**Kick-off: bedside table with one drawer and an open shelf**

The bedroom range has no bedside table. Its buyers want a lamp and a glass within reach, small things out of sight, and books below. We plan 3,000 a year at a middle price. The table leaves the carton ready to use, with no fixings in sight from outside.

**Size**
- Top surface 500 to 650 mm above the floor, to suit common mattresses.
- At most 550 mm wide and 500 mm deep, handle included.
- At most 18 kg, so that one person can carry it upstairs.
- A vacuum head needs 80 mm of height under the table, from every side.
- At least 160 mm clear above the shelf. Drawer at least 280 x 280 x 110 mm inside.

**Use**
- Loads: 35 kg on the top, 8 kg on the shelf, 4 kg in the drawer.
- The drawer opens at least 200 mm and cannot fall out. Its front drops no more than 5 mm when open.
- With 3 kg inside, it needs no more than 30 N of pull anywhere in its travel.
- Both ends of the travel take 150 N, with the table held.
- The table stands by itself with the drawer fully open and 4 kg in it.
- The gap round the closed drawer stays under 3 mm, wherever the drawer has settled.
- The owner can take the drawer out with a screwdriver.

**Surroundings**
Heated bedrooms, from 35% humidity in winter to 65% in summer. Nothing may jam or split. The top gets the wear: wet glasses, wiping, lamp bases.

**Given**
The handle comes from the range's catalogue: M4 threads at 64 mm centres.

**Maker**
A furniture workshop that works in batches, with stock cutters and drilling jigs. There is no money for moulds, and no time to fit each drawer by hand.

# The design

**What the loads ask for**

The 35 kg on the top is a simple downward load. Sideways force is less obvious. With every load aboard, the table weighs about 63 kg and tips forwards or backwards over its feet at 63 x 9.81 x 0.20 / 0.56 = 220 N at the top, and to the side at about 250 N. The frame sees hardly any larger push, so I size the joints for that.

The drawer sets the rest. It must run in a room where wood changes size, without hand fitting, and it must not pull the table over.

**Stacking up the height**

From the floor: 97 mm of free space, a 36 mm shelf rail, 187 mm for books, a 208 mm drawer case and a 36 mm top. That makes 564 mm.

A plain board carcass would have few pieces, but its sides would run to the floor and shut out the vacuum head on two sides. Four legs leave every side open. They are 55 mm square pine, tapered on the inner faces to 42 mm at the foot. The taper starts level with the underside of the shelf rails, so every rail meets a square face.

Panels of 18 mm MDF, 208 mm deep, close the sides and back and stop the frame swaying. Each end has three dowels, with the outer two 160 mm apart. If the back panel took the 250 N alone, an outer dowel would see 125 x 0.42 / 0.16 = 330 N; its hold in MDF is still to be tested. Glued 8 mm dowels join the whole frame and show nothing outside.

**A top that stays its size**

Solid oak suits the wear, but a slab 424 mm deep would move about 424 x 0.25% x 4.5 = 4.8 mm over the year, taking 4.5 points of moisture change. Screwed down firmly, it could split. Slotted fixings would let it creep over the base.

I use an oak frame instead, with members 60 and 70 mm wide, round an 18 mm panel of oak-veneered MDF. The widest member moves about 0.8 mm. The panel's tongue is glued in a groove all round. The groove stops short of the ends that show. With 35 kg in the middle, a strip 294 mm wide and 294 mm long sees 1.6 N/mm², which is little for MDF.

**Shelf and its frame**

The shelf is 9 mm MDF, glued into rebates in four pine rails and sanded flush with them before painting. Taken as a strip between two rails, it sags about 1 mm under 8 kg. Support on all four sides reduces that. Pine blocks, glued and screwed across the corners, keep the frame square.

**Running the drawer on wood**

Steel slides would run more easily. But the legs stand 36 mm further in than the side panels, so slides would need packing about as large as a wooden runner, and the slides would come on top. Oak runners do both jobs.

Each runner has a ledge for the drawer side and a waxed upright face that stands 0.9 mm proud of the leg. This leaves 0.6 mm of play a side. Pulled askew at full travel, the drawer strays 0.6 + 55 x 1.2 / 97 = 1.3 mm at the outer face of the leg, within the 1.5 mm gap. With 0.8 mm of play it would stray 1.7 mm and rub the paint. Even 0.7 mm uses up the gap, so the play must stay under 0.7 mm a side. A trial batch must show that the jigs hold this; otherwise the gap has to grow. Oak wear strips carry the ledge on across the lower front rail, 0.7 mm above its paint.

The drawer is 356 mm long and opens 205 mm. Past about 170 mm of travel it tips on the noses of the strips, and its tail rises 1.2 mm against pine kickers. At full travel 145 mm lies between nose and tail, and the front is 211 mm ahead of the nose. It drops 1.2 x 211 / 145 = 1.7 mm.

The drawer weighs about 2.3 kg. With 3 kg inside that makes 52 N. Waxed wood has a friction of about 0.2, but this can rise to 0.3 as the wax wears, and a load against the front would then need 0.3 x (52 + 46 + 46) = 43 N at full travel. So the upper and lower edges of the drawer sides carry self-adhesive polyethylene tape, 0.3 mm thick, which needs no wax. I take 0.2 for it on oak and pine.

The first pull is 0.2 x 52 = 10 N. At full travel the kickers press back with about 18 N, so the pull is 0.2 x (52 + 18 + 18) = 18 N. With the load against the front they press with about 44 N, and the pull is 0.2 x (52 + 44 + 44) = 28 N. A travel of 232 mm would make that 0.2 x (52 + 66 + 66) = 37 N, so the drawer stops close to the brief's 200 mm.

**Drawer box**

Pine walls 149.5 mm high could swell 149.5 x 0.25% x 4.5 = 1.7 mm, more than the 1.5 mm gap above them. All walls are therefore plywood: front 18 mm, back 15 mm, sides 12 mm. Half-blind dovetails lock against the pull on the handle and leave the front's face unbroken. One stock cutter makes them, so the sockets have round ends and the tails have round backs.

The 6 mm plywood bottom sits in grooves in all four walls. It sags about 0.7 mm under 4 kg, and the stops pass 2 mm below it.

**Two stops that work both ways**

Two pine stops sit on the lower rail, under the drawer. The front shuts against their tongues, and the drawer back meets their heels after 205 mm. A hard pull presses the stops against the rail. A hard push tries to lever them off it: 75 N each, at most 36 mm above the stop's lower edge, against a screw 12 mm up. That is 225 N on a screw with 23 mm in the pine. Two screws, reached from below, free the drawer.

**A strap to the wall**

A child of 25 kg on the open drawer front turns the table forwards with 245 N x 0.21 m = 51 N·m. The table holds back only about 25 N·m with its drawer loaded evenly. A polyester strap, 25 mm wide, takes the other 26 N·m: pulling level, 0.32 m above the floor, that is 26 / 0.32 = 81 N.

Two short screws hold the strap to the inner face of the back panel. It passes under the panel's edge and ends on the wall 40 mm below, where the owner pulls it tight and screws it on through the open bay. A screw and plug for solid walls, not in the model yet, are to come in the drawer, with a note on fixings for hollow ones.

**Making it in batches**

- Oak members: crosscut, grooved and rounded on the router, bored, lacquered.
- Legs and rails: crosscut, routed where needed, bored, painted. Holes from a leg's two inner faces must not meet.
- Side and back panels: sawn, bored in a jig, painted.
- Shelf and top panel: routed from sheet.
- Drawer walls: crosscut, then grooved and dovetailed on the router. The bottom is sawn from sheet.
- Runners, kickers, stops and corner blocks: cut from strip, rebated where needed, bored in a jig. Wear strips: routed from oak offcuts.
- Bought: cup pull, 58 dowels, wood screws, M4 screws, polyethylene tape, wall strap, wall screw and plug, and felt pads.

**Order of assembly**

1. Glue up two side frames, each with its runner and kicker. Glue the cross rails to the shelf.
2. Join the frames with the back panel, front rails and shelf. Add the corner blocks, sand, mask what stays bare, and paint.
3. Glue in the wear strips and screw in the wall strap. Screw on the finished top from below with six screws. They lean 20 degrees so that the driver passes the runners and the lower rail.
4. Glue up the drawer, fit the pull and stick the tape on the edges of the sides. Wax the upright faces of the runners and slide the drawer in. Screw in the stops, then stick on the pads.

**Check against the brief**

- Height: 564 mm, met.
- Footprint: 482 mm wide and 437.5 mm deep over the pull, met.
- Mass: 16 kg, met.
- Under the table: 97 mm, met. Above the shelf: 187 mm, or 185 mm under the strap, met.
- Drawer inside: 323 x 325 x 134 mm, met.
- Top, shelf and drawer loads: the panels bend at 1.6, 1.3 and 1.6 N/mm², against about 20 for MDF and more for plywood, met; a loading test at 400, 100 and 50 N, a little above the brief, is still to be done.
- Travel: 205 mm with a stop at each end, met. Drop: 1.7 mm, met by geometry.
- Pull with 3 kg: at the end of travel 18 N with the load in the middle and 28 N with it against the front, at a guessed friction of 0.2, too near the 30 N to call met. At 0.3 these would rise to about 28 and 43 N, and the second would miss, so the tape is to be tested on the runners and kickers with the load in both places. Above 0.2 the drawer needs a slicker tape or rollers.
- 150 N on the stops: to be tested, at 200 N.
- Standing with the drawer open: with the 4 kg against its front, the drawer turns the table forwards with at most 39 N x 0.19 m + 23 N x 0.04 m = 8 N·m, and the rest holds it back with about 27 N·m. Met.
- Drawer gap: 1.5 mm when centred and at most 2.3 mm when pushed askew, met.
- Drawer out with a screwdriver: two screws, met.
- No fixings in sight: met for eyes more than about 0.5 m above the floor, a metre away. From lower down, the end of the strap shows under the back panel. That is a miss: the strap needs a cover, unless the buyer, still to be asked, allows it.
- Handle: M4 at 64 mm centres, met.
- Humidity: the wide pieces are sheet material, so they hardly move; to be tested over a season.
- Wear of the top: not shown. The lacquer isn't in the model; it must be specified, for the veneer too, and tested with wet glasses, wiping and lamp bases.
- Price: not costed; to be worked out for 3,000 a year before release.

Two weak spots remain. About 120 N pressed down on the open drawer front tips a table that is not strapped to the wall, and so does a level pull of about 60 N at the end of travel. A child leaning on the drawer could bring it down, so the strap must be fixed before use. Before release it is to be tested with a child's weight on the open drawer. The owner has a hole to drill, so the table is not quite ready to use as it leaves the carton. This stays open until the buyer has answered on it.

design.py (build123d, millimetres) builds the pieces and their assembly, and ends with product, the parts list, where each made piece names the folder of its shop programs. Its other words: bodies: what moves as one, the first standing still; joins: how the copies of a body hold; joints: a tree, each at 0 in the pose drawn; stops: copies that meet at the end of a range; order: each copy with the way it comes from, and how far; show: about six seconds of the product at work; carries: the load of its use; yearly: how many are made in a year; spec: the ratings, loads, sizes and flows of such a product.

FILE: design.py
"""Bedside table: framed oak top, painted dowelled base, low shelf, dovetailed drawer on wooden runners.

The drawer faces +x. A board's own x runs along it, y into it from its outer face, and z up from its lower edge.
"""
from collections import namedtuple
from math import cos, radians, sin, sqrt, tan

from build123d import *


# Base
HEIGHT, BASE_D = 564, 412
BASE_W = 462
LEG, FOOT, EASE = 55, 42, 1.5
PANEL_H, SETBACK = 208, 1
PANEL_T, RAIL_H = 18, 28
SHELF_Z, SHELF_RAIL_H, SHELF_SETBACK = 133, 36, 2
SHELF_T, SHELF_RAIL_T, SHELF_RIM, NOTCH_R = 9, 30, 6, 2  # the rim of the rails lips the shelf's edge
BLOCK_OFF, BLOCK_W, BLOCK_H = 35, 30, 26  # corner block, standing clear of the leg
PAD_D, PAD_T = 35, 2

# Top
TOP_T, OVERHANG, REAR_OVERHANG = 36, 10, 2
TOP_FRONT_W, MEMBER_W = 70, 60
FRONT_CORNER_R, REAR_CORNER_R, TOP_EDGE_R = 24, 4, 3
SLOT_W, SLOT_DEPTH, SLOT_CUTTER_D, SLOT_SHORT = 9, 9, 40, 6  # stopped groove for the centre panel
TONGUE, TONGUE_R = 8, 15

# Drawer and its supports
STROKE = 205  # two fifths of the drawer stay between runners and kickers
GAP, GUIDE_PLAY = 1.5, 0.6  # round the drawer front, and between each side and its guide
RUNNER_W, GUIDE_H = 56, 11
PROUD = 0.7  # runners and wear strips stand so far above the painted rail
GLIDE_W, GLIDE_T = 10, 0.3  # slippery tape on the edges of the drawer sides
STRIP_T, STRIP_R, STRIP_SHORT = 6, 3, 4  # the wear strip ends short of the rail's face
FRONT_T, SIDE_T, BACK_T, BOTTOM_T, GROOVE_DEPTH, WALL_EASE = 18, 12, 15, 6, 5, 1
TAILS, TAIL_PITCH, TAIL_L, TAIL_ANGLE, SOCKET_W = 6, 25, 10, 8, 14  # half-blind dovetails
STOP_W, STOP_H, STOP_Y = 30, 36, 100

# Wall strap, with heights from the lower edge of the back panel
STRAP_W, STRAP_T, STRAP_UP, STRAP_DOWN = 25, 2, 75, 40
STRAP_SCREW_L, STRAP_SCREW_Z = 16, (45, 65)  # a driver reaches these through the drawer's opening
WALL_SCREW_Z, WALL_SCREW_D = -30, 5.5

# Cup pull, a catalogue part
CUP_H, CUP_OUT, BEAD_R, BEAD_Y = 34, 23.5, 2, 1.5
CUP_L, CUP_WALL, CUP_SUNK, CUP_BLEND, FLANGE_L, FLANGE_H, DRAFT = 88, 2, 1, 0.6, 104, 36, 1.5
PULL_CENTRES, BOSS_D, BOSS_Y = 64, 8, 7  # standard 64 mm handle centres
PULL_THREAD, PULL_PITCH, PULL_HOLE_DEPTH, PULL_SCREW_L = 4, 0.7, 11, 25  # ISO metric M4

# Fastenings
FIT = 0.2  # play for glue
PLAY = 0.5  # for the drawer bottom in its grooves
DOWEL_D, DOWEL_L, DOWEL_PLAY, DOWEL_DEPTH = 8, 30, 0.1, 16
SCREW_D, SCREW_L, GRIP, HEAD_D, PAN_H = 4, 45, 22, 8, 3.1
CLEAR_D, PILOT_D, RECESS_D, RUN_OUT = 4.5, 2.8, 10, 1
SINK_LEAD = 0.5  # the countersink begins so far above the screw's head
SCREW_PITCH, SIDE_SCREW_IN, FRONT_SCREW_IN = 100, 38, 30  # where the top's screws enter it, from the faces of the base
BLOCK_SCREW_AT, BLOCK_SCREW_Z, STOP_SCREW_Z = 64, 15, 12
TOP_SLANT, BLOCK_SLANT = 20, 10  # these screws lean, so that a driver clears panels, runners, lower rail and shelf
PANEL_DOWELS = [(PANEL_T / 2, PANEL_H / 2 + 80 * i) for i in (-1, 0, 1)]
RAIL_DOWELS = [(y, RAIL_H / 2) for y in (13, 41)]
SHELF_DOWELS = [(9, 18), (21, 9)]
TRACK_DOWELS = [(10, RAIL_H / 2)]  # in runners and kickers
TOP_DOWELS = [(y, TOP_T / 2) for y in (16, 40)]

# Sizes that follow
SIDE_SPAN, CROSS_SPAN = BASE_D - 2 * LEG, BASE_W - 2 * LEG
TOP_Z = HEIGHT - TOP_T
PANEL_Z, UPPER_RAIL_Z, SHELF_RAIL_Z = TOP_Z - PANEL_H, TOP_Z - RAIL_H, SHELF_Z - SHELF_RAIL_H
LEG_L, TAPER_L = TOP_Z - PAD_T, SHELF_RAIL_Z - PAD_T
RAIL_W, INSIDE = LEG - SETBACK, SETBACK + PANEL_T
GUIDE_W, LEDGE_H = LEG + GAP - GUIDE_PLAY - INSIDE, RAIL_H + PROUD
HOUSING_L, HOUSING_W = RAIL_W - STRIP_SHORT, INSIDE + RUNNER_W - LEG
STRIP_L, STRIP_W = HOUSING_L - FIT, HOUSING_W - FIT
SHELF_D, SHELF_W = (size - 2 * (SHELF_SETBACK + SHELF_RIM) for size in (BASE_D, BASE_W))
BLOCK_IN, BLOCK_Z = SHELF_SETBACK + SHELF_RAIL_T, SHELF_Z - SHELF_T - BLOCK_H
TOP_W, TOP_SIDE_L = BASE_W + 2 * OVERHANG, BASE_D + OVERHANG + REAR_OVERHANG - TOP_FRONT_W
FIELD_W, FIELD_D = TOP_W - 2 * MEMBER_W, TOP_SIDE_L - MEMBER_W
TOP_SIDE_X = (TOP_SIDE_L - BASE_D) / 2 - REAR_OVERHANG
SLOT_Z = TOP_T - PANEL_T
DRAWER_Z, DRAWER_W = PANEL_Z + LEDGE_H + GLIDE_T, CROSS_SPAN - 2 * GAP
DRAWER_H, FRONT_LIFT = UPPER_RAIL_Z - GAP - DRAWER_Z, GAP - PROUD - GLIDE_T
DRAWER_INSIDE = SIDE_SPAN + RAIL_W - FRONT_T - BACK_T
GLIDE_L = DRAWER_INSIDE + BACK_T - 2 * WALL_EASE
TAIL_Y = SIDE_T - SOCKET_W / 2
TAIL_Z = [DRAWER_H / 2 + (i - (TAILS - 1) / 2) * TAIL_PITCH for i in range(TAILS)]
TAIL_W = TAIL_PITCH - SOCKET_W + 2 * TAIL_L * tan(radians(TAIL_ANGLE))
BOTTOM_L, BOTTOM_W = (size + 2 * (GROOVE_DEPTH - PLAY) for size in (DRAWER_INSIDE, DRAWER_W - 2 * SIDE_T))
GROOVE_W = BOTTOM_T + PLAY
PULL_Z = (DRAWER_H - FLANGE_H) / 2
STOP_L, STOP_TONGUE = DRAWER_INSIDE - STROKE, RAIL_W - FRONT_T
STOP_SHOULDER = STOP_L / 2 - STOP_TONGUE

# Holes
Bore = namedtuple("Bore", "at along d depth countersink", defaults=[0])
UP, DOWN, IN, OUT, BOTH = (0, 0, 1), (0, 0, -1), (0, 1, 0), (0, -1, 0), (-1, 1)
FORWARD, BACKWARD = (1, 0, 0), (-1, 0, 0)
INTO_TOP = Vector(0, -sin(radians(TOP_SLANT)), cos(radians(TOP_SLANT)))
INTO_RAIL = Vector(0, -cos(radians(BLOCK_SLANT)), sin(radians(BLOCK_SLANT)))


def end_holes(length, dowels, ends=BOTH):
    return [Bore((s * length / 2, y, z), (-s, 0, 0), DOWEL_D, DOWEL_DEPTH) for s in ends for y, z in dowels]


def screw_hole(joint, along, through):
    """A counterbored clearance hole through so much wood, for a screw that passes into the next piece at joint."""
    start = through + RECESS_D / 2 + RUN_OUT
    return [Bore(Vector(joint) - Vector(along) * start, along, RECESS_D, start - GRIP - SINK_LEAD),
            Bore(Vector(joint) - Vector(along) * GRIP, along, CLEAR_D, GRIP + RUN_OUT, HEAD_D)]


def pilot(joint, along):
    return Bore(Vector(joint) - Vector(along) * RUN_OUT, along, PILOT_D, SCREW_L - GRIP + 2 * RUN_OUT)


def top_screw_holes(y):
    return [hole for s in BOTH for hole in screw_hole((s * SCREW_PITCH, y, RAIL_H), INTO_TOP, RAIL_H / INTO_TOP.Z)]


def leg_holes(x_face, y_face):
    """Dowel holes in the two inner faces; each face lists its members as (setback, height, dowels)."""
    return ([Bore((LEG, back + y, up + z - PAD_T), BACKWARD, DOWEL_D, DOWEL_DEPTH) for back, up, ds in x_face for y, z in ds]
            + [Bore((back + y, LEG, up + z - PAD_T), OUT, DOWEL_D, DOWEL_DEPTH) for back, up, ds in y_face for y, z in ds])


def shelf_rail_holes(span):
    x, z = span / 2 + LEG - BLOCK_IN - BLOCK_SCREW_AT, BLOCK_Z + BLOCK_SCREW_Z - SHELF_RAIL_Z
    return end_holes(span, SHELF_DOWELS) + [pilot((s * x, SHELF_RAIL_T, z), INTO_RAIL) for s in BOTH]


def top_side_holes(hand):
    return (end_holes(TOP_SIDE_L, TOP_DOWELS, [hand])
            + [Bore((hand * (y - TOP_SIDE_L / 2), MEMBER_W, z), OUT, DOWEL_D, DOWEL_DEPTH) for y, z in TOP_DOWELS]
            + [pilot((s * SCREW_PITCH - hand * TOP_SIDE_X, OVERHANG + SIDE_SCREW_IN, 0), INTO_TOP) for s in BOTH])


BACK_FACE = [(SHELF_SETBACK, SHELF_RAIL_Z, SHELF_DOWELS), (SETBACK, PANEL_Z, PANEL_DOWELS)]
SIDE_FACE = BACK_FACE + [(INSIDE, z, TRACK_DOWELS) for z in (PANEL_Z, UPPER_RAIL_Z)]
FRONT_FACE = BACK_FACE[:1] + [(SETBACK, z, RAIL_DOWELS) for z in (PANEL_Z, UPPER_RAIL_Z)]
BLOCK_THROUGH = (BLOCK_OFF + BLOCK_W) * sqrt(2) - BLOCK_SCREW_AT
HOLES = {
    "Front left leg": leg_holes(FRONT_FACE, SIDE_FACE),
    "Front right leg": leg_holes(SIDE_FACE, FRONT_FACE),
    "Rear left leg": leg_holes(SIDE_FACE, BACK_FACE),
    "Rear right leg": leg_holes(BACK_FACE, SIDE_FACE),
    "Side panel": end_holes(SIDE_SPAN, PANEL_DOWELS),
    "Back panel": end_holes(CROSS_SPAN, PANEL_DOWELS)
    + [Bore((0, PANEL_T, z), OUT, PILOT_D, STRAP_SCREW_L - STRAP_T + RUN_OUT) for z in STRAP_SCREW_Z],
    "Wall strap": [Bore((0, PANEL_T + STRAP_T, z), OUT, CLEAR_D, STRAP_T, HEAD_D) for z in STRAP_SCREW_Z]
    + [Bore((0, STRAP_T - SETBACK - REAR_OVERHANG, WALL_SCREW_Z), OUT, WALL_SCREW_D, STRAP_T)],
    "Lower rail": end_holes(CROSS_SPAN, RAIL_DOWELS) + [pilot((s * STOP_Y, RAIL_W, STOP_SCREW_Z), OUT) for s in BOTH],
    "Upper rail": end_holes(CROSS_SPAN, RAIL_DOWELS) + top_screw_holes(FRONT_SCREW_IN - SETBACK),
    "Shelf side rail": shelf_rail_holes(SIDE_SPAN),
    "Shelf cross rail": shelf_rail_holes(CROSS_SPAN),
    "Corner block": screw_hole((BLOCK_SCREW_AT, 0, BLOCK_SCREW_Z), INTO_RAIL, BLOCK_THROUGH)
    + screw_hole((0, BLOCK_SCREW_AT, BLOCK_SCREW_Z), INTO_RAIL.rotate(Axis.Z, -90), BLOCK_THROUGH),
    "Runner": end_holes(SIDE_SPAN, TRACK_DOWELS),
    "Kicker": end_holes(SIDE_SPAN, TRACK_DOWELS) + top_screw_holes(SIDE_SCREW_IN - INSIDE),
    "Drawer stop": screw_hole((STOP_SHOULDER, STOP_W / 2, STOP_SCREW_Z), FORWARD, STOP_L - STOP_TONGUE),
    "Top front": [Bore((s * (TOP_W / 2 - y), TOP_FRONT_W, z), OUT, DOWEL_D, DOWEL_DEPTH) for s in BOTH for y, z in TOP_DOWELS]
    + [pilot((s * SCREW_PITCH, OVERHANG + FRONT_SCREW_IN, 0), INTO_TOP) for s in BOTH],
    "Top left": top_side_holes(1),
    "Top right": top_side_holes(-1),
    "Top rear": end_holes(FIELD_W, TOP_DOWELS),
    "Drawer front": [Bore((s * PULL_CENTRES / 2, 0, PULL_Z + BOSS_Y), IN, CLEAR_D, FRONT_T) for s in BOTH],
}


def mouth(hole):
    return Plane(hole.at, z_dir=-Vector(hole.along)).location


def bore(holes):
    for hole in holes:
        with Locations(mouth(hole)):
            Hole(hole.d / 2, hole.depth)
            if hole.countersink:
                with Locations((0, 0, SINK_LEAD)):
                    CounterSinkHole(hole.d / 2, hole.countersink / 2 + SINK_LEAD, hole.depth + SINK_LEAD, 90)


# Pieces
BOARD = (Align.CENTER, Align.MIN, Align.MIN)


def board(length, width, height, holes=(), ease=0):
    with BuildPart() as part:
        Box(length, width, height, align=BOARD)
        if ease:
            fillet(part.edges().filter_by(Axis.X), ease)
        bore(holes)
    return part.part


def leg(holes):
    """The outer corner is on the z axis; both inner faces taper below the shelf rails."""
    with BuildPart() as part:
        Box(LEG, LEG, LEG_L, align=Align.MIN)
        fillet(part.edges().filter_by(Axis.Z).sort_by_distance((LEG, LEG, 0))[0], EASE)
        with BuildSketch(Plane.XZ, Plane.YZ):
            Polygon((FOOT, 0), (LEG, 0), (LEG, TAPER_L), align=None)
        extrude(amount=LEG, both=True, mode=Mode.SUBTRACT)
        fillet([e for e in part.edges() if min(e.center().X, e.center().Y) < EASE and e.center().Z < LEG_L - EASE], EASE)
        bore(holes)
    return part.part


def make_front_left_leg():
    return leg(HOLES["Front left leg"])


def make_front_right_leg():
    return leg(HOLES["Front right leg"])


def make_rear_left_leg():
    return leg(HOLES["Rear left leg"])


def make_rear_right_leg():
    return leg(HOLES["Rear right leg"])


def make_side_panel():
    return board(SIDE_SPAN, PANEL_T, PANEL_H, HOLES["Side panel"], EASE)


def make_back_panel():
    return board(CROSS_SPAN, PANEL_T, PANEL_H, HOLES["Back panel"], EASE)


def make_lower_rail():  # housed at each end for a wear strip
    with BuildPart() as part:
        add(board(CROSS_SPAN, RAIL_W, RAIL_H, HOLES["Lower rail"], EASE))
        with BuildSketch(Plane.XY.offset(RAIL_H)):
            with Locations([(s * CROSS_SPAN / 2, RAIL_W) for s in BOTH]):
                RectangleRounded(2 * HOUSING_W, 2 * HOUSING_L, NOTCH_R)
        extrude(amount=PROUD - STRIP_T, mode=Mode.SUBTRACT)
    return part.part


def make_upper_rail():
    return board(CROSS_SPAN, RAIL_W, RAIL_H, HOLES["Upper rail"], EASE)


def shelf_rail(span):
    with BuildPart() as part:
        Box(span, SHELF_RAIL_T, SHELF_RAIL_H, align=BOARD)
        fillet(part.faces().sort_by(Axis.Y)[0].edges(), EASE)
        with Locations((0, SHELF_RIM, SHELF_RAIL_H - SHELF_T)):
            Box(span, SHELF_RAIL_T, SHELF_T, align=BOARD, mode=Mode.SUBTRACT)
        bore(shelf_rail_holes(span))
    return part.part


def make_shelf_side_rail():
    return shelf_rail(SIDE_SPAN)


def make_shelf_cross_rail():
    return shelf_rail(CROSS_SPAN)


def make_shelf():
    """Glued tight against the rims of the rails, then sanded flush and painted with them as one surface."""
    with BuildPart() as part:
        with BuildSketch() as plan:
            Rectangle(SHELF_D, CROSS_SPAN - 2 * FIT)
            Rectangle(SIDE_SPAN - 2 * FIT, SHELF_W)
            fillet(plan.vertices().sort_by_distance((0, 0, 0))[:4], NOTCH_R)
        extrude(amount=SHELF_T)
    return part.part


def make_corner_block():
    near, far = BLOCK_OFF * sqrt(2), (BLOCK_OFF + BLOCK_W) * sqrt(2)
    with BuildPart() as part:
        with BuildSketch():
            Polygon((near, 0), (far, 0), (0, far), (0, near), align=None)
        extrude(amount=BLOCK_H)
        bore(HOLES["Corner block"])
    return part.part


def make_runner():  # the ledge carries the drawer, and the upright face keeps it off the painted legs
    with BuildPart() as part:
        Box(SIDE_SPAN, RUNNER_W, LEDGE_H, align=BOARD)
        Box(SIDE_SPAN, GUIDE_W, LEDGE_H + GUIDE_H, align=BOARD)
        bore(HOLES["Runner"])
    return part.part


def make_wear_strip():  # carries the runner's ledge on across the lower rail
    with BuildPart() as part:
        with BuildSketch():
            RectangleRounded(STRIP_L, STRIP_W, STRIP_R)
        extrude(amount=STRIP_T)
        fillet(part.faces().sort_by(Axis.Z)[-1].edges(), EASE)
    return part.part


def make_kicker():
    return board(SIDE_SPAN, RUNNER_W, RAIL_H, HOLES["Kicker"])


def make_drawer_stop():  # sits on the lower rail, under the drawer: the front shuts on its tongue, and the back meets its heel
    with BuildPart() as part:
        Box(STOP_L, STOP_W, STOP_H, align=BOARD)
        with Locations((STOP_SHOULDER, 0, 0)):
            Box(STOP_TONGUE, STOP_W, RAIL_H, align=Align.MIN, mode=Mode.SUBTRACT)
        bore(HOLES["Drawer stop"])
    return part.part


def slot_ends(length, corners):
    """The groove stops short of an end that shows."""
    return [s * (length / 2 - (MEMBER_W + SLOT_SHORT if s in corners else 0)) for s in BOTH]


def top_member(length, width, corners, holes):
    """corners: the radius at each end (-1, 1) that shows."""
    left, right = slot_ends(length, corners)
    with BuildPart() as part:
        with BuildSketch() as plan:
            Rectangle(length, width, align=BOARD[:2])
            for end, radius in corners.items():
                fillet(plan.vertices().sort_by_distance((end * length / 2, 0, 0))[0], radius)
        extrude(amount=TOP_T)
        joints = [s * length / 2 for s in BOTH if s not in corners]
        outer = part.edges().filter_by(Plane.XY).filter_by_position(Axis.Y, -1, width - 1)
        fillet([e for e in outer if round(e.center().X, 3) not in joints], TOP_EDGE_R)
        with BuildSketch(Plane.XY.offset(SLOT_Z)):
            with Locations(((left + right) / 2, width - SLOT_DEPTH + SLOT_CUTTER_D / 2)):
                SlotCenterToCenter(right - left, SLOT_CUTTER_D)
        extrude(amount=SLOT_W, mode=Mode.SUBTRACT)
        bore(holes)
    return part.part


TOP_MEMBERS = {
    "Top front": (TOP_W, TOP_FRONT_W, {-1: FRONT_CORNER_R, 1: FRONT_CORNER_R}),
    "Top left": (TOP_SIDE_L, MEMBER_W, {-1: REAR_CORNER_R}),
    "Top right": (TOP_SIDE_L, MEMBER_W, {1: REAR_CORNER_R}),
    "Top rear": (FIELD_W, MEMBER_W, {}),
}


def make_top_front():
    return top_member(*TOP_MEMBERS["Top front"], HOLES["Top front"])


def make_top_left():
    return top_member(*TOP_MEMBERS["Top left"], HOLES["Top left"])


def make_top_right():
    return top_member(*TOP_MEMBERS["Top right"], HOLES["Top right"])


def make_top_rear():
    return top_member(*TOP_MEMBERS["Top rear"], HOLES["Top rear"])


def make_top_panel():  # MDF with oak veneer on both faces, drawn as one board
    with BuildPart() as part:
        with BuildSketch():
            Rectangle(FIELD_W, FIELD_D)
        extrude(amount=PANEL_T)
        with BuildSketch():
            RectangleRounded(FIELD_W + 2 * TONGUE, FIELD_D + 2 * TONGUE, TONGUE_R)
        extrude(amount=SLOT_W - FIT)
    return part.part


def bottom_groove(length, thickness):
    with Locations((0, thickness, TAIL_Z[0])):
        Box(length, 2 * GROOVE_DEPTH, GROOVE_W, mode=Mode.SUBTRACT)


def drawer_end(thickness, holes=(), front=False):
    """A drawer wall with round-ended dovetail sockets at both ends; the front stands clear of the wear strips."""
    lift = FRONT_LIFT if front else 0
    with BuildPart() as part:
        with Locations((0, 0, lift)):
            Box(DRAWER_W, thickness, DRAWER_H - lift, align=BOARD)
        if front:
            fillet(part.faces().sort_by(Axis.Y)[0].edges(), EASE)
        else:
            fillet(part.edges().filter_by(Axis.X), WALL_EASE)
        with BuildSketch(Plane.ZX.offset(thickness - TAIL_L)):
            with Locations([(z, s * DRAWER_W / 2) for z in TAIL_Z for s in BOTH]):
                SlotCenterToCenter(2 * TAIL_Y, SOCKET_W, rotation=90)
        extrude(amount=TAIL_L, taper=TAIL_ANGLE, mode=Mode.SUBTRACT)
        bottom_groove(DRAWER_W, thickness)
        bore(holes)
    return part.part


def make_drawer_front():
    return drawer_end(FRONT_T, HOLES["Drawer front"], front=True)


def make_drawer_back():
    return drawer_end(BACK_T)


def make_drawer_side():
    with BuildPart() as part:
        Box(DRAWER_INSIDE, SIDE_T, DRAWER_H, align=BOARD)
        fillet(part.edges().filter_by(Axis.X), WALL_EASE)
        with BuildSketch(Plane.ZY.offset(DRAWER_INSIDE / 2 + TAIL_L)):
            with Locations([(z, 0) for z in TAIL_Z]):
                SlotCenterToCenter(2 * TAIL_Y, TAIL_W, rotation=90)
        tails = extrude(amount=-TAIL_L, taper=TAIL_ANGLE)
        mirror(tails, Plane.YZ)
        split(bisect_by=Plane.ZX)
        bottom_groove(DRAWER_INSIDE + 2 * TAIL_L, SIDE_T)
    return part.part


def make_drawer_bottom():
    return board(BOTTOM_L, BOTTOM_W, BOTTOM_T)

def make_glide_tape():
    return board(GLIDE_L, GLIDE_W, GLIDE_T)


def make_wall_strap():  # webbing, drawn as fixed: down the back panel's inner face, under its edge and down the wall
    wall, inner = -SETBACK - REAR_OVERHANG, PANEL_T + STRAP_T
    with BuildPart() as part:
        with BuildSketch(Plane.YZ):
            Polygon((wall, -STRAP_DOWN), (wall + STRAP_T, -STRAP_DOWN), (wall + STRAP_T, -STRAP_T), (inner, -STRAP_T),
                    (inner, STRAP_UP), (PANEL_T, STRAP_UP), (PANEL_T, 0), (wall, 0), align=None)
        extrude(amount=STRAP_W / 2, both=True)
        bore(HOLES["Wall strap"])
    return part.part


PULL_MOUTH = Plane.ZX.rotated((-DRAFT, 0, 0))
BOSSES = [(s * PULL_CENTRES / 2, BOSS_Y) for s in BOTH]


def ellipsoid(inset):
    with BuildPart() as part:
        Sphere(1, rotation=(0, 90, 0))
        scale(by=(CUP_L / 2 - inset, CUP_H - inset, CUP_OUT + CUP_SUNK - inset))
    return Pos(Z=-CUP_SUNK) * part.part


def cup_outside():
    """Flange, dome and the bead along its lip."""
    with BuildPart() as part:
        with BuildSketch():
            Ellipse(FLANGE_L / 2, FLANGE_H)
        extrude(amount=CUP_WALL)
        add(ellipsoid(0))
        fillet(part.faces().filter_by(Plane.XY).sort_by(Axis.Z)[-1].edges(), CUP_BLEND)
        with BuildLine(Plane.XZ.offset(-BEAD_Y)) as lip:
            EllipticalCenterArc((0, -CUP_SUNK), (CUP_L - BEAD_R) / 2, CUP_OUT + CUP_SUNK - BEAD_R / 2, arc_size=180)
        with BuildSketch(Plane(lip.line @ 0, z_dir=lip.line % 0)):
            Circle(BEAD_R)
        sweep(path=lip.line)
        split(bisect_by=Plane.XY)
        split(bisect_by=PULL_MOUTH)
    return part.part


def cup_hollow():
    """The room for the fingers, between the two bosses."""
    with BuildPart() as part:
        add(ellipsoid(CUP_WALL))
        with Locations(BOSSES):
            Cone(BOSS_D / 2, BOSS_D / 2 + CUP_OUT * tan(radians(DRAFT)), CUP_OUT, align=None, mode=Mode.SUBTRACT)
        fillet(part.edges(Select.LAST).filter_by(GeomType.BSPLINE).filter_by_position(Axis.Z, CUP_WALL, CUP_OUT), CUP_BLEND)
    return part.part


def make_cup_pull():
    """Its back lies on z = 0, and its mouth opens toward -y."""
    with BuildPart() as part:
        add(cup_outside())
        add(cup_hollow(), mode=Mode.SUBTRACT)
        with Locations(BOSSES):
            Hole(PULL_THREAD / 2, PULL_HOLE_DEPTH)
    return part.part


def make_dowel():  # fluted, and drawn smooth with its glue line taken off
    with BuildPart() as part:
        Cylinder((DOWEL_D - DOWEL_PLAY) / 2, DOWEL_L)
        chamfer(part.edges().filter_by(GeomType.CIRCLE), 1)
    return part.part


def wood_screw(length):
    r, head = SCREW_D / 2, HEAD_D / 2
    with BuildPart() as part:
        with BuildSketch(Plane.XZ):
            Polygon((0, 0), (0, -length), (r, 1.2 * SCREW_D - length), (r, r - head), (head, 0), align=None)
        revolve()
    return part.part

def make_frame_screw():
    return wood_screw(SCREW_L)


def make_strap_screw():
    return wood_screw(STRAP_SCREW_L)


def make_pull_screw():  # ISO 7045 M4
    with BuildPart() as part:
        Cylinder(HEAD_D / 2, PAN_H, align=None)
        fillet(part.edges().sort_by(Axis.Z)[-1], PAN_H / 2)
        Cylinder(PULL_THREAD / 2, PULL_SCREW_L, align=(Align.CENTER, Align.CENTER, Align.MAX))
        chamfer(part.edges().sort_by(Axis.Z)[0], 0.45)
    return part.part


def make_foot_pad():
    with BuildPart() as part:
        Cylinder(PAD_D / 2, PAD_T, align=None)
    return part.part


# Places: the four faces of the base (x along the face, y inward from the legs), and the corner at the start of each
HALVES = [(BASE_D / 2, BASE_W / 2), (BASE_W / 2, BASE_D / 2)] * 2
LEFT, FRONT, RIGHT, BACK = (Rot(Z=90 * i) * Pos(0, -y) for i, (x, y) in enumerate(HALVES))
CORNERS = [Rot(Z=90 * i) * Pos(-x, -y) for i, (x, y) in enumerate(HALVES)]
FIELD_X = TOP_SIDE_X + MEMBER_W / 2
BOX_AT = Pos(X=(RAIL_W - FRONT_T + BACK_T) / 2)
AT = {
    "Side panel": [face * Pos(0, SETBACK, PANEL_Z) for face in (LEFT, RIGHT)],
    "Back panel": [BACK * Pos(0, SETBACK, PANEL_Z)],
    "Lower rail": [FRONT * Pos(0, SETBACK, PANEL_Z)],
    "Upper rail": [FRONT * Pos(0, SETBACK, UPPER_RAIL_Z)],
    "Shelf side rail": [face * Pos(0, SHELF_SETBACK, SHELF_RAIL_Z) for face in (LEFT, RIGHT)],
    "Shelf cross rail": [face * Pos(0, SHELF_SETBACK, SHELF_RAIL_Z) for face in (FRONT, BACK)],
    "Corner block": [corner * Pos(BLOCK_IN, BLOCK_IN, BLOCK_Z) for corner in CORNERS],
    "Runner": [face * Pos(0, INSIDE, PANEL_Z) for face in (LEFT, RIGHT)],
    "Kicker": [face * Pos(0, INSIDE, UPPER_RAIL_Z) for face in (LEFT, RIGHT)],
    "Drawer stop": [Pos(SIDE_SPAN / 2 - STOP_SHOULDER, s * STOP_Y - STOP_W / 2, PANEL_Z) for s in BOTH],
    "Top front": [FRONT * Pos(0, -OVERHANG, TOP_Z)],
    "Top rear": [BACK * Pos(0, -REAR_OVERHANG, TOP_Z)],
}
PULL_AT = FRONT * Pos(0, SETBACK, DRAWER_Z + PULL_Z) * Rot(X=90)
STRIPS_AT = [Pos((SIDE_SPAN + STRIP_L) / 2, s * (CROSS_SPAN - STRIP_W) / 2, PANEL_Z + LEDGE_H - STRIP_T) for s in BOTH]
GLIDES_AT = [BOX_AT * Pos(-BACK_T / 2, s * (DRAWER_W - SIDE_T) / 2 - GLIDE_W / 2, z)
             for z in (DRAWER_Z - GLIDE_T, DRAWER_Z + DRAWER_H) for s in BOTH]
STRAP_SCREWS_AT = [AT["Back panel"][0] * mouth(hole) for hole in HOLES["Wall strap"] if hole.countersink]

# Each dowelled member, with the copies at its -x and +x ends
LEGS = ["Rear left leg-1", "Front left leg-1", "Front right leg-1", "Rear right leg-1"]
SIDE_FRAME = ["Side panel", "Shelf side rail", "Kicker", "Runner"]
BETWEEN = {
    **{f"{piece}-1": LEGS[:2] for piece in SIDE_FRAME},
    **{f"{piece}-2": LEGS[2:] for piece in SIDE_FRAME},
    **{copy: LEGS[1:3] for copy in ("Upper rail-1", "Lower rail-1", "Shelf cross rail-1")},
    **{copy: [LEGS[3], LEGS[0]] for copy in ("Back panel-1", "Shelf cross rail-2")},
    "Top front-1": ["Top left-1", "Top right-1"],
    "Top rear-1": ["Top right-1", "Top left-1"],
}
SEATS = [(place * mouth(hole), f"{piece}-{n}", hole) for piece in AT for n, place in enumerate(AT[piece], 1) for hole in HOLES[piece]]
DOWELS = [(place, copy, BETWEEN[copy][hole.at[0] > 0]) for place, copy, hole in SEATS if hole.d == DOWEL_D]
SCREWS = [(place, copy) for place, copy, hole in SEATS if hole.countersink]

if __name__ == "__main__":
    dowel, frame_screw = make_dowel(), make_frame_screw()
    assembly = Compound(children=[
        CORNERS[0] * Pos(Z=PAD_T) * make_rear_left_leg(),  # Rear left leg-1
        CORNERS[1] * Pos(Z=PAD_T) * make_front_left_leg(),  # Front left leg-1
        CORNERS[2] * Pos(Z=PAD_T) * make_front_right_leg(),  # Front right leg-1
        CORNERS[3] * Pos(Z=PAD_T) * make_rear_right_leg(),  # Rear right leg-1
        *[place * make_side_panel() for place in AT["Side panel"]],  # Side panel
        AT["Back panel"][0] * make_back_panel(),  # Back panel-1
        AT["Lower rail"][0] * make_lower_rail(),  # Lower rail-1
        AT["Upper rail"][0] * make_upper_rail(),  # Upper rail-1
        *[place * make_shelf_side_rail() for place in AT["Shelf side rail"]],  # Shelf side rail
        *[place * make_shelf_cross_rail() for place in AT["Shelf cross rail"]],  # Shelf cross rail
        Pos(Z=SHELF_Z - SHELF_T) * make_shelf(),  # Shelf-1
        *[place * make_corner_block() for place in AT["Corner block"]],  # Corner block
        *[place * make_runner() for place in AT["Runner"]],  # Runner
        *[place * make_kicker() for place in AT["Kicker"]],  # Kicker
        *[place * make_wear_strip() for place in STRIPS_AT],  # Wear strip
        *[place * make_drawer_stop() for place in AT["Drawer stop"]],  # Drawer stop
        AT["Top front"][0] * make_top_front(),  # Top front-1
        AT["Top rear"][0] * make_top_rear(),  # Top rear-1
        Pos(X=TOP_SIDE_X) * LEFT * Pos(0, -OVERHANG, TOP_Z) * make_top_left(),  # Top left-1
        Pos(X=TOP_SIDE_X) * RIGHT * Pos(0, -OVERHANG, TOP_Z) * make_top_right(),  # Top right-1
        Pos(FIELD_X, 0, TOP_Z + SLOT_Z) * Rot(Z=90) * make_top_panel(),  # Top panel-1
        FRONT * Pos(0, SETBACK, DRAWER_Z) * make_drawer_front(),  # Drawer front-1
        BACK * Pos(0, LEG, DRAWER_Z) * make_drawer_back(),  # Drawer back-1
        *[face * Pos(0, LEG + GAP, DRAWER_Z) * make_drawer_side() for face in (BOX_AT * LEFT, BOX_AT * RIGHT)],  # Drawer side
        BOX_AT * Pos(0, -BOTTOM_W / 2, DRAWER_Z + TAIL_Z[0] - GROOVE_W / 2) * make_drawer_bottom(),  # Drawer bottom-1
        PULL_AT * make_cup_pull(),  # Cup pull-1
        *[PULL_AT * Pos(x, y, -FRONT_T) * Rot(X=180) * make_pull_screw() for x, y in BOSSES],  # Pull screw
        *[place * dowel for place, _, _ in DOWELS],  # Dowel
        *[place * frame_screw for place, _ in SCREWS],  # Frame screw
        *[corner * Pos(FOOT / 2, FOOT / 2) * make_foot_pad() for corner in CORNERS],  # Foot pad
        *[place * make_glide_tape() for place in GLIDES_AT],  # Glide tape
        AT["Back panel"][0] * make_wall_strap(),  # Wall strap-1
        *[place * make_strap_screw() for place in STRAP_SCREWS_AT],  # Strap screw
    ])


def put(copies, way=None, travel=40):
    return {"put": copies, "from": list(way), "travel": travel} if way else {"put": copies}


def dowels(members, mates):
    return [f"Dowel-{n}" for n, (_, member, mate) in enumerate(DOWELS, 1) if member in members and mate in mates]


def reach(copy, at, first):
    """A way in between the front legs, over the shelf, and up through the open bottom of the case."""
    return {"put": [copy], "path": [first, Vector(0, 0, (SHELF_Z + PANEL_Z) / 2) - at - first, (BASE_D, 0, 0)]}


def drive(*pieces):
    """One step for each screw through these pieces, along its own axis."""
    seats = [(f"Frame screw-{n}", Plane(place)) for n, (place, copy) in enumerate(SCREWS, 1) if copy.startswith(pieces)]
    return [reach(name, seat.origin, 3 * SCREW_L * seat.z_dir) if seat.origin.Z > PANEL_Z else put([name], seat.z_dir, 60) for name, seat in seats]


def side_frame(n, rear, front):
    members = [f"{piece}-{n}" for piece in SIDE_FRAME]
    steps = [dowels(members, [rear]), *[[member] for member in members], dowels(members, [front]), [front]]
    return {"group": f"side frame {n}", "steps": [put([rear])] + [put(copies, FORWARD) for copies in steps]}


PAINT = "#e2e0dd paint"
CROSS = ["Back panel-1", "Upper rail-1", "Lower rail-1"]
SHELF_RAILS = ["Shelf side rail-1", "Shelf cross rail-1", "Shelf side rail-2", "Shelf cross rail-2"]
WALLS = ["Drawer side-1", "Drawer front-1", "Drawer side-2", "Drawer back-1"]
GLIDES = [f"Glide tape-{n}" for n in (1, 2, 3, 4)]  # two below the drawer sides, then two above
MADE = [
    ("oak", "oak", ["Top front", "Top left", "Top right", "Top rear", "Runner", "Wear strip"]),
    ("MDF", "oak", ["Top panel"]),  # the oak is a veneer on both faces
    ("MDF", PAINT, ["Side panel", "Back panel", "Shelf"]),
    ("plywood", PAINT, ["Drawer front"]),
    ("pine", PAINT, ["Front left leg", "Front right leg", "Rear left leg", "Rear right leg", "Upper rail", "Lower rail",
                     "Shelf side rail", "Shelf cross rail"]),
    ("pine", "pine", ["Kicker", "Corner block", "Drawer stop"]),
    ("plywood", "plywood", ["Drawer side", "Drawer back", "Drawer bottom"]),
]
GLUED = [
    *[(f"Dowel-{n}", copy) for n, (_, *copies) in enumerate(DOWELS, 1) for copy in copies],
    *[(member, mate) for member, mates in BETWEEN.items() for mate in mates],
    *[("Top panel-1", f"{member}-1") for member in TOP_MEMBERS],
    *[(f"{piece}-{n}", f"Side panel-{n}") for piece in ("Kicker", "Runner") for n in (1, 2)],
    *[(f"Wear strip-{n}", "Lower rail-1") for n in (1, 2)],
    *[("Shelf-1", rail) for rail in SHELF_RAILS],
    *[(f"Corner block-{i + 1}", SHELF_RAILS[i - k]) for i in range(4) for k in (0, 1)],
    *[(wall, copy) for i, wall in enumerate(WALLS) for copy in (WALLS[i - 1], "Drawer bottom-1")],
    *[(f"Foot pad-{n}", copy) for n, copy in enumerate(LEGS, 1)],  # by their own adhesive film
    *[(tape, WALLS[2 * (i % 2)]) for i, tape in enumerate(GLIDES)],  # likewise
]

product = {
    "name": "One-drawer bedside table with oak top",
    "yearly": 3000,
    "pieces": {
        **{name: {"folder": name.lower().replace(" ", "_"), "material": material, "finish": finish}
           for material, finish, names in MADE for name in names},
        "Dowel": {"bought": f"beech dowel {DOWEL_D} x {DOWEL_L}", "material": "beech", "finish": "beech", "grams": 1},
        "Frame screw": {"bought": f"WOOD {SCREW_D}x{SCREW_L}"},
        "Cup pull": {"bought": f"cup pull {FLANGE_L} x {FLANGE_H}, M{PULL_THREAD} at {PULL_CENTRES} mm centres",
                     "material": "zinc", "finish": "brushed nickel", "grams": 60,
                     "threads": [{"male": False, "d": PULL_THREAD, "pitch": PULL_PITCH, "from": [x, y, 0], "to": [x, y, PULL_HOLE_DEPTH]}
                                 for x, y in BOSSES]},
        "Pull screw": {"bought": f"ISO7045 M{PULL_THREAD}x{PULL_SCREW_L}"},
        "Foot pad": {"bought": f"self-adhesive felt pad {PAD_D} x {PAD_T}", "material": "felt", "finish": "grey felt", "grams": 0.3},
        "Glide tape": {"bought": f"self-adhesive polyethylene tape {GLIDE_W} x {GLIDE_T}", "material": "polyethylene",
                       "finish": "white polyethylene", "grams": 1},
        "Wall strap": {"bought": f"punched webbing strap {STRAP_W} x {STRAP_T}", "material": "polyester",
                       "finish": "grey polyester", "grams": 6},
        "Strap screw": {"bought": f"WOOD {SCREW_D}x{STRAP_SCREW_L}"},
    },
    "bodies": {
        "frame": LEGS,
        "drawer": WALLS + ["Drawer bottom-1", "Cup pull-1", "Pull screw-1", "Pull screw-2"] + GLIDES,
    },
    "joins": [[a, b, "glue"] for a, b in GLUED],
    "joints": [
        {"name": "drawer", "type": "slide", "on": "frame", "moves": "drawer", "at": [0, 0, DRAWER_Z], "axis": FORWARD, "range": [0, STROKE]},
    ],
    "stops": [  # both stops meet the drawer together
        {"joint": "drawer", "at": 0, "between": ["Drawer front-1", "Drawer stop-1"]},
        {"joint": "drawer", "at": STROKE, "between": ["Drawer back-1", "Drawer stop-1"]},
    ],
    "order": [
        side_frame(1, LEGS[0], LEGS[1]),
        side_frame(2, LEGS[3], LEGS[2]),
        {"group": "shelf", "steps": [put(["Shelf-1"]), put(["Shelf cross rail-1"], FORWARD), put(["Shelf cross rail-2"], BACKWARD)]},
        put(["@side frame 1"]),
        put(dowels(CROSS + SHELF_RAILS[1::2], LEGS[:2]), IN),
        put(CROSS, IN),
        put(["@shelf"], IN, 60),
        put(dowels(CROSS + SHELF_RAILS[1::2], LEGS[2:]), IN),
        put(["@side frame 2"], IN, 60),
        put([f"Corner block-{n}" for n in (1, 2, 3, 4)], DOWN, SHELF_Z),
        *drive("Corner block"),
        {"put": ["Wear strip-1", "Wear strip-2"], "path": [(0, 0, 20), (60, 0, 0)]},
        {"put": ["Wall strap-1"], "path": [(0, 0, -100), (-BASE_D, 0, 0)]},
        put(["Strap screw-1", "Strap screw-2"], FORWARD, BASE_D),
        {"group": "top", "steps": [
            put(["Top left-1"]),
            put(dowels(["Top rear-1"], ["Top left-1"]), IN),
            put(["Top rear-1"], IN),
            put(["Top panel-1"], IN, TOP_W),
            put(dowels(["Top rear-1"], ["Top right-1"]), IN),
            put(["Top right-1"], IN),
            put(dowels(["Top front-1"], BETWEEN["Top front-1"]), FORWARD),
            put(["Top front-1"], FORWARD)]},
        put(["@top"], UP),
        *drive("Kicker", "Upper rail"),
        {"group": "drawer", "steps": [
            put(["Drawer side-1"]),
            put(["Drawer front-1", "Drawer back-1"], IN),
            put(["Drawer bottom-1"], IN, BASE_W),
            put(["Drawer side-2"], IN),
            put(["Cup pull-1"], FORWARD),
            put(["Pull screw-1", "Pull screw-2"], BACKWARD),
            put(GLIDES[:2], DOWN),
            put(GLIDES[2:], UP)]},
        put(["@drawer"], FORWARD, BASE_D),
        # The stops go in from below, dry, and are unscrewed to take the drawer out
        *[reach(f"Drawer stop-{n}", place.position, Vector(BACKWARD) * RAIL_W) for n, place in enumerate(AT["Drawer stop"], 1)],
        *drive("Drawer stop"),
        put([f"Foot pad-{n}" for n in (1, 2, 3, 4)], DOWN),
    ],
    "show": [
        {"move": {"drawer": STROKE}, "seconds": 2.5},
        {"move": {"drawer": STROKE}, "seconds": 1},
        {"move": {"drawer": 0}, "seconds": 2.5},
    ],
    "carries": [
        {"on": ["Top panel-1"], "newtons": 400},
        {"on": ["Shelf-1"], "newtons": 100},
        {"on": ["Drawer bottom-1"], "newtons": 50},
    ],
    "spec": {
        "size": [REAR_OVERHANG + BASE_D - SETBACK + CUP_OUT + BEAD_R / 2, TOP_W, HEIGHT],
        "grams": 16000,
        "mates": [["Cup pull-1", f"holes {PULL_CENTRES}"]],
        "loads": [{"joint": "drawer", "newtons": 200}],  # a hard pull or push against the stops, with the table held
    },
}
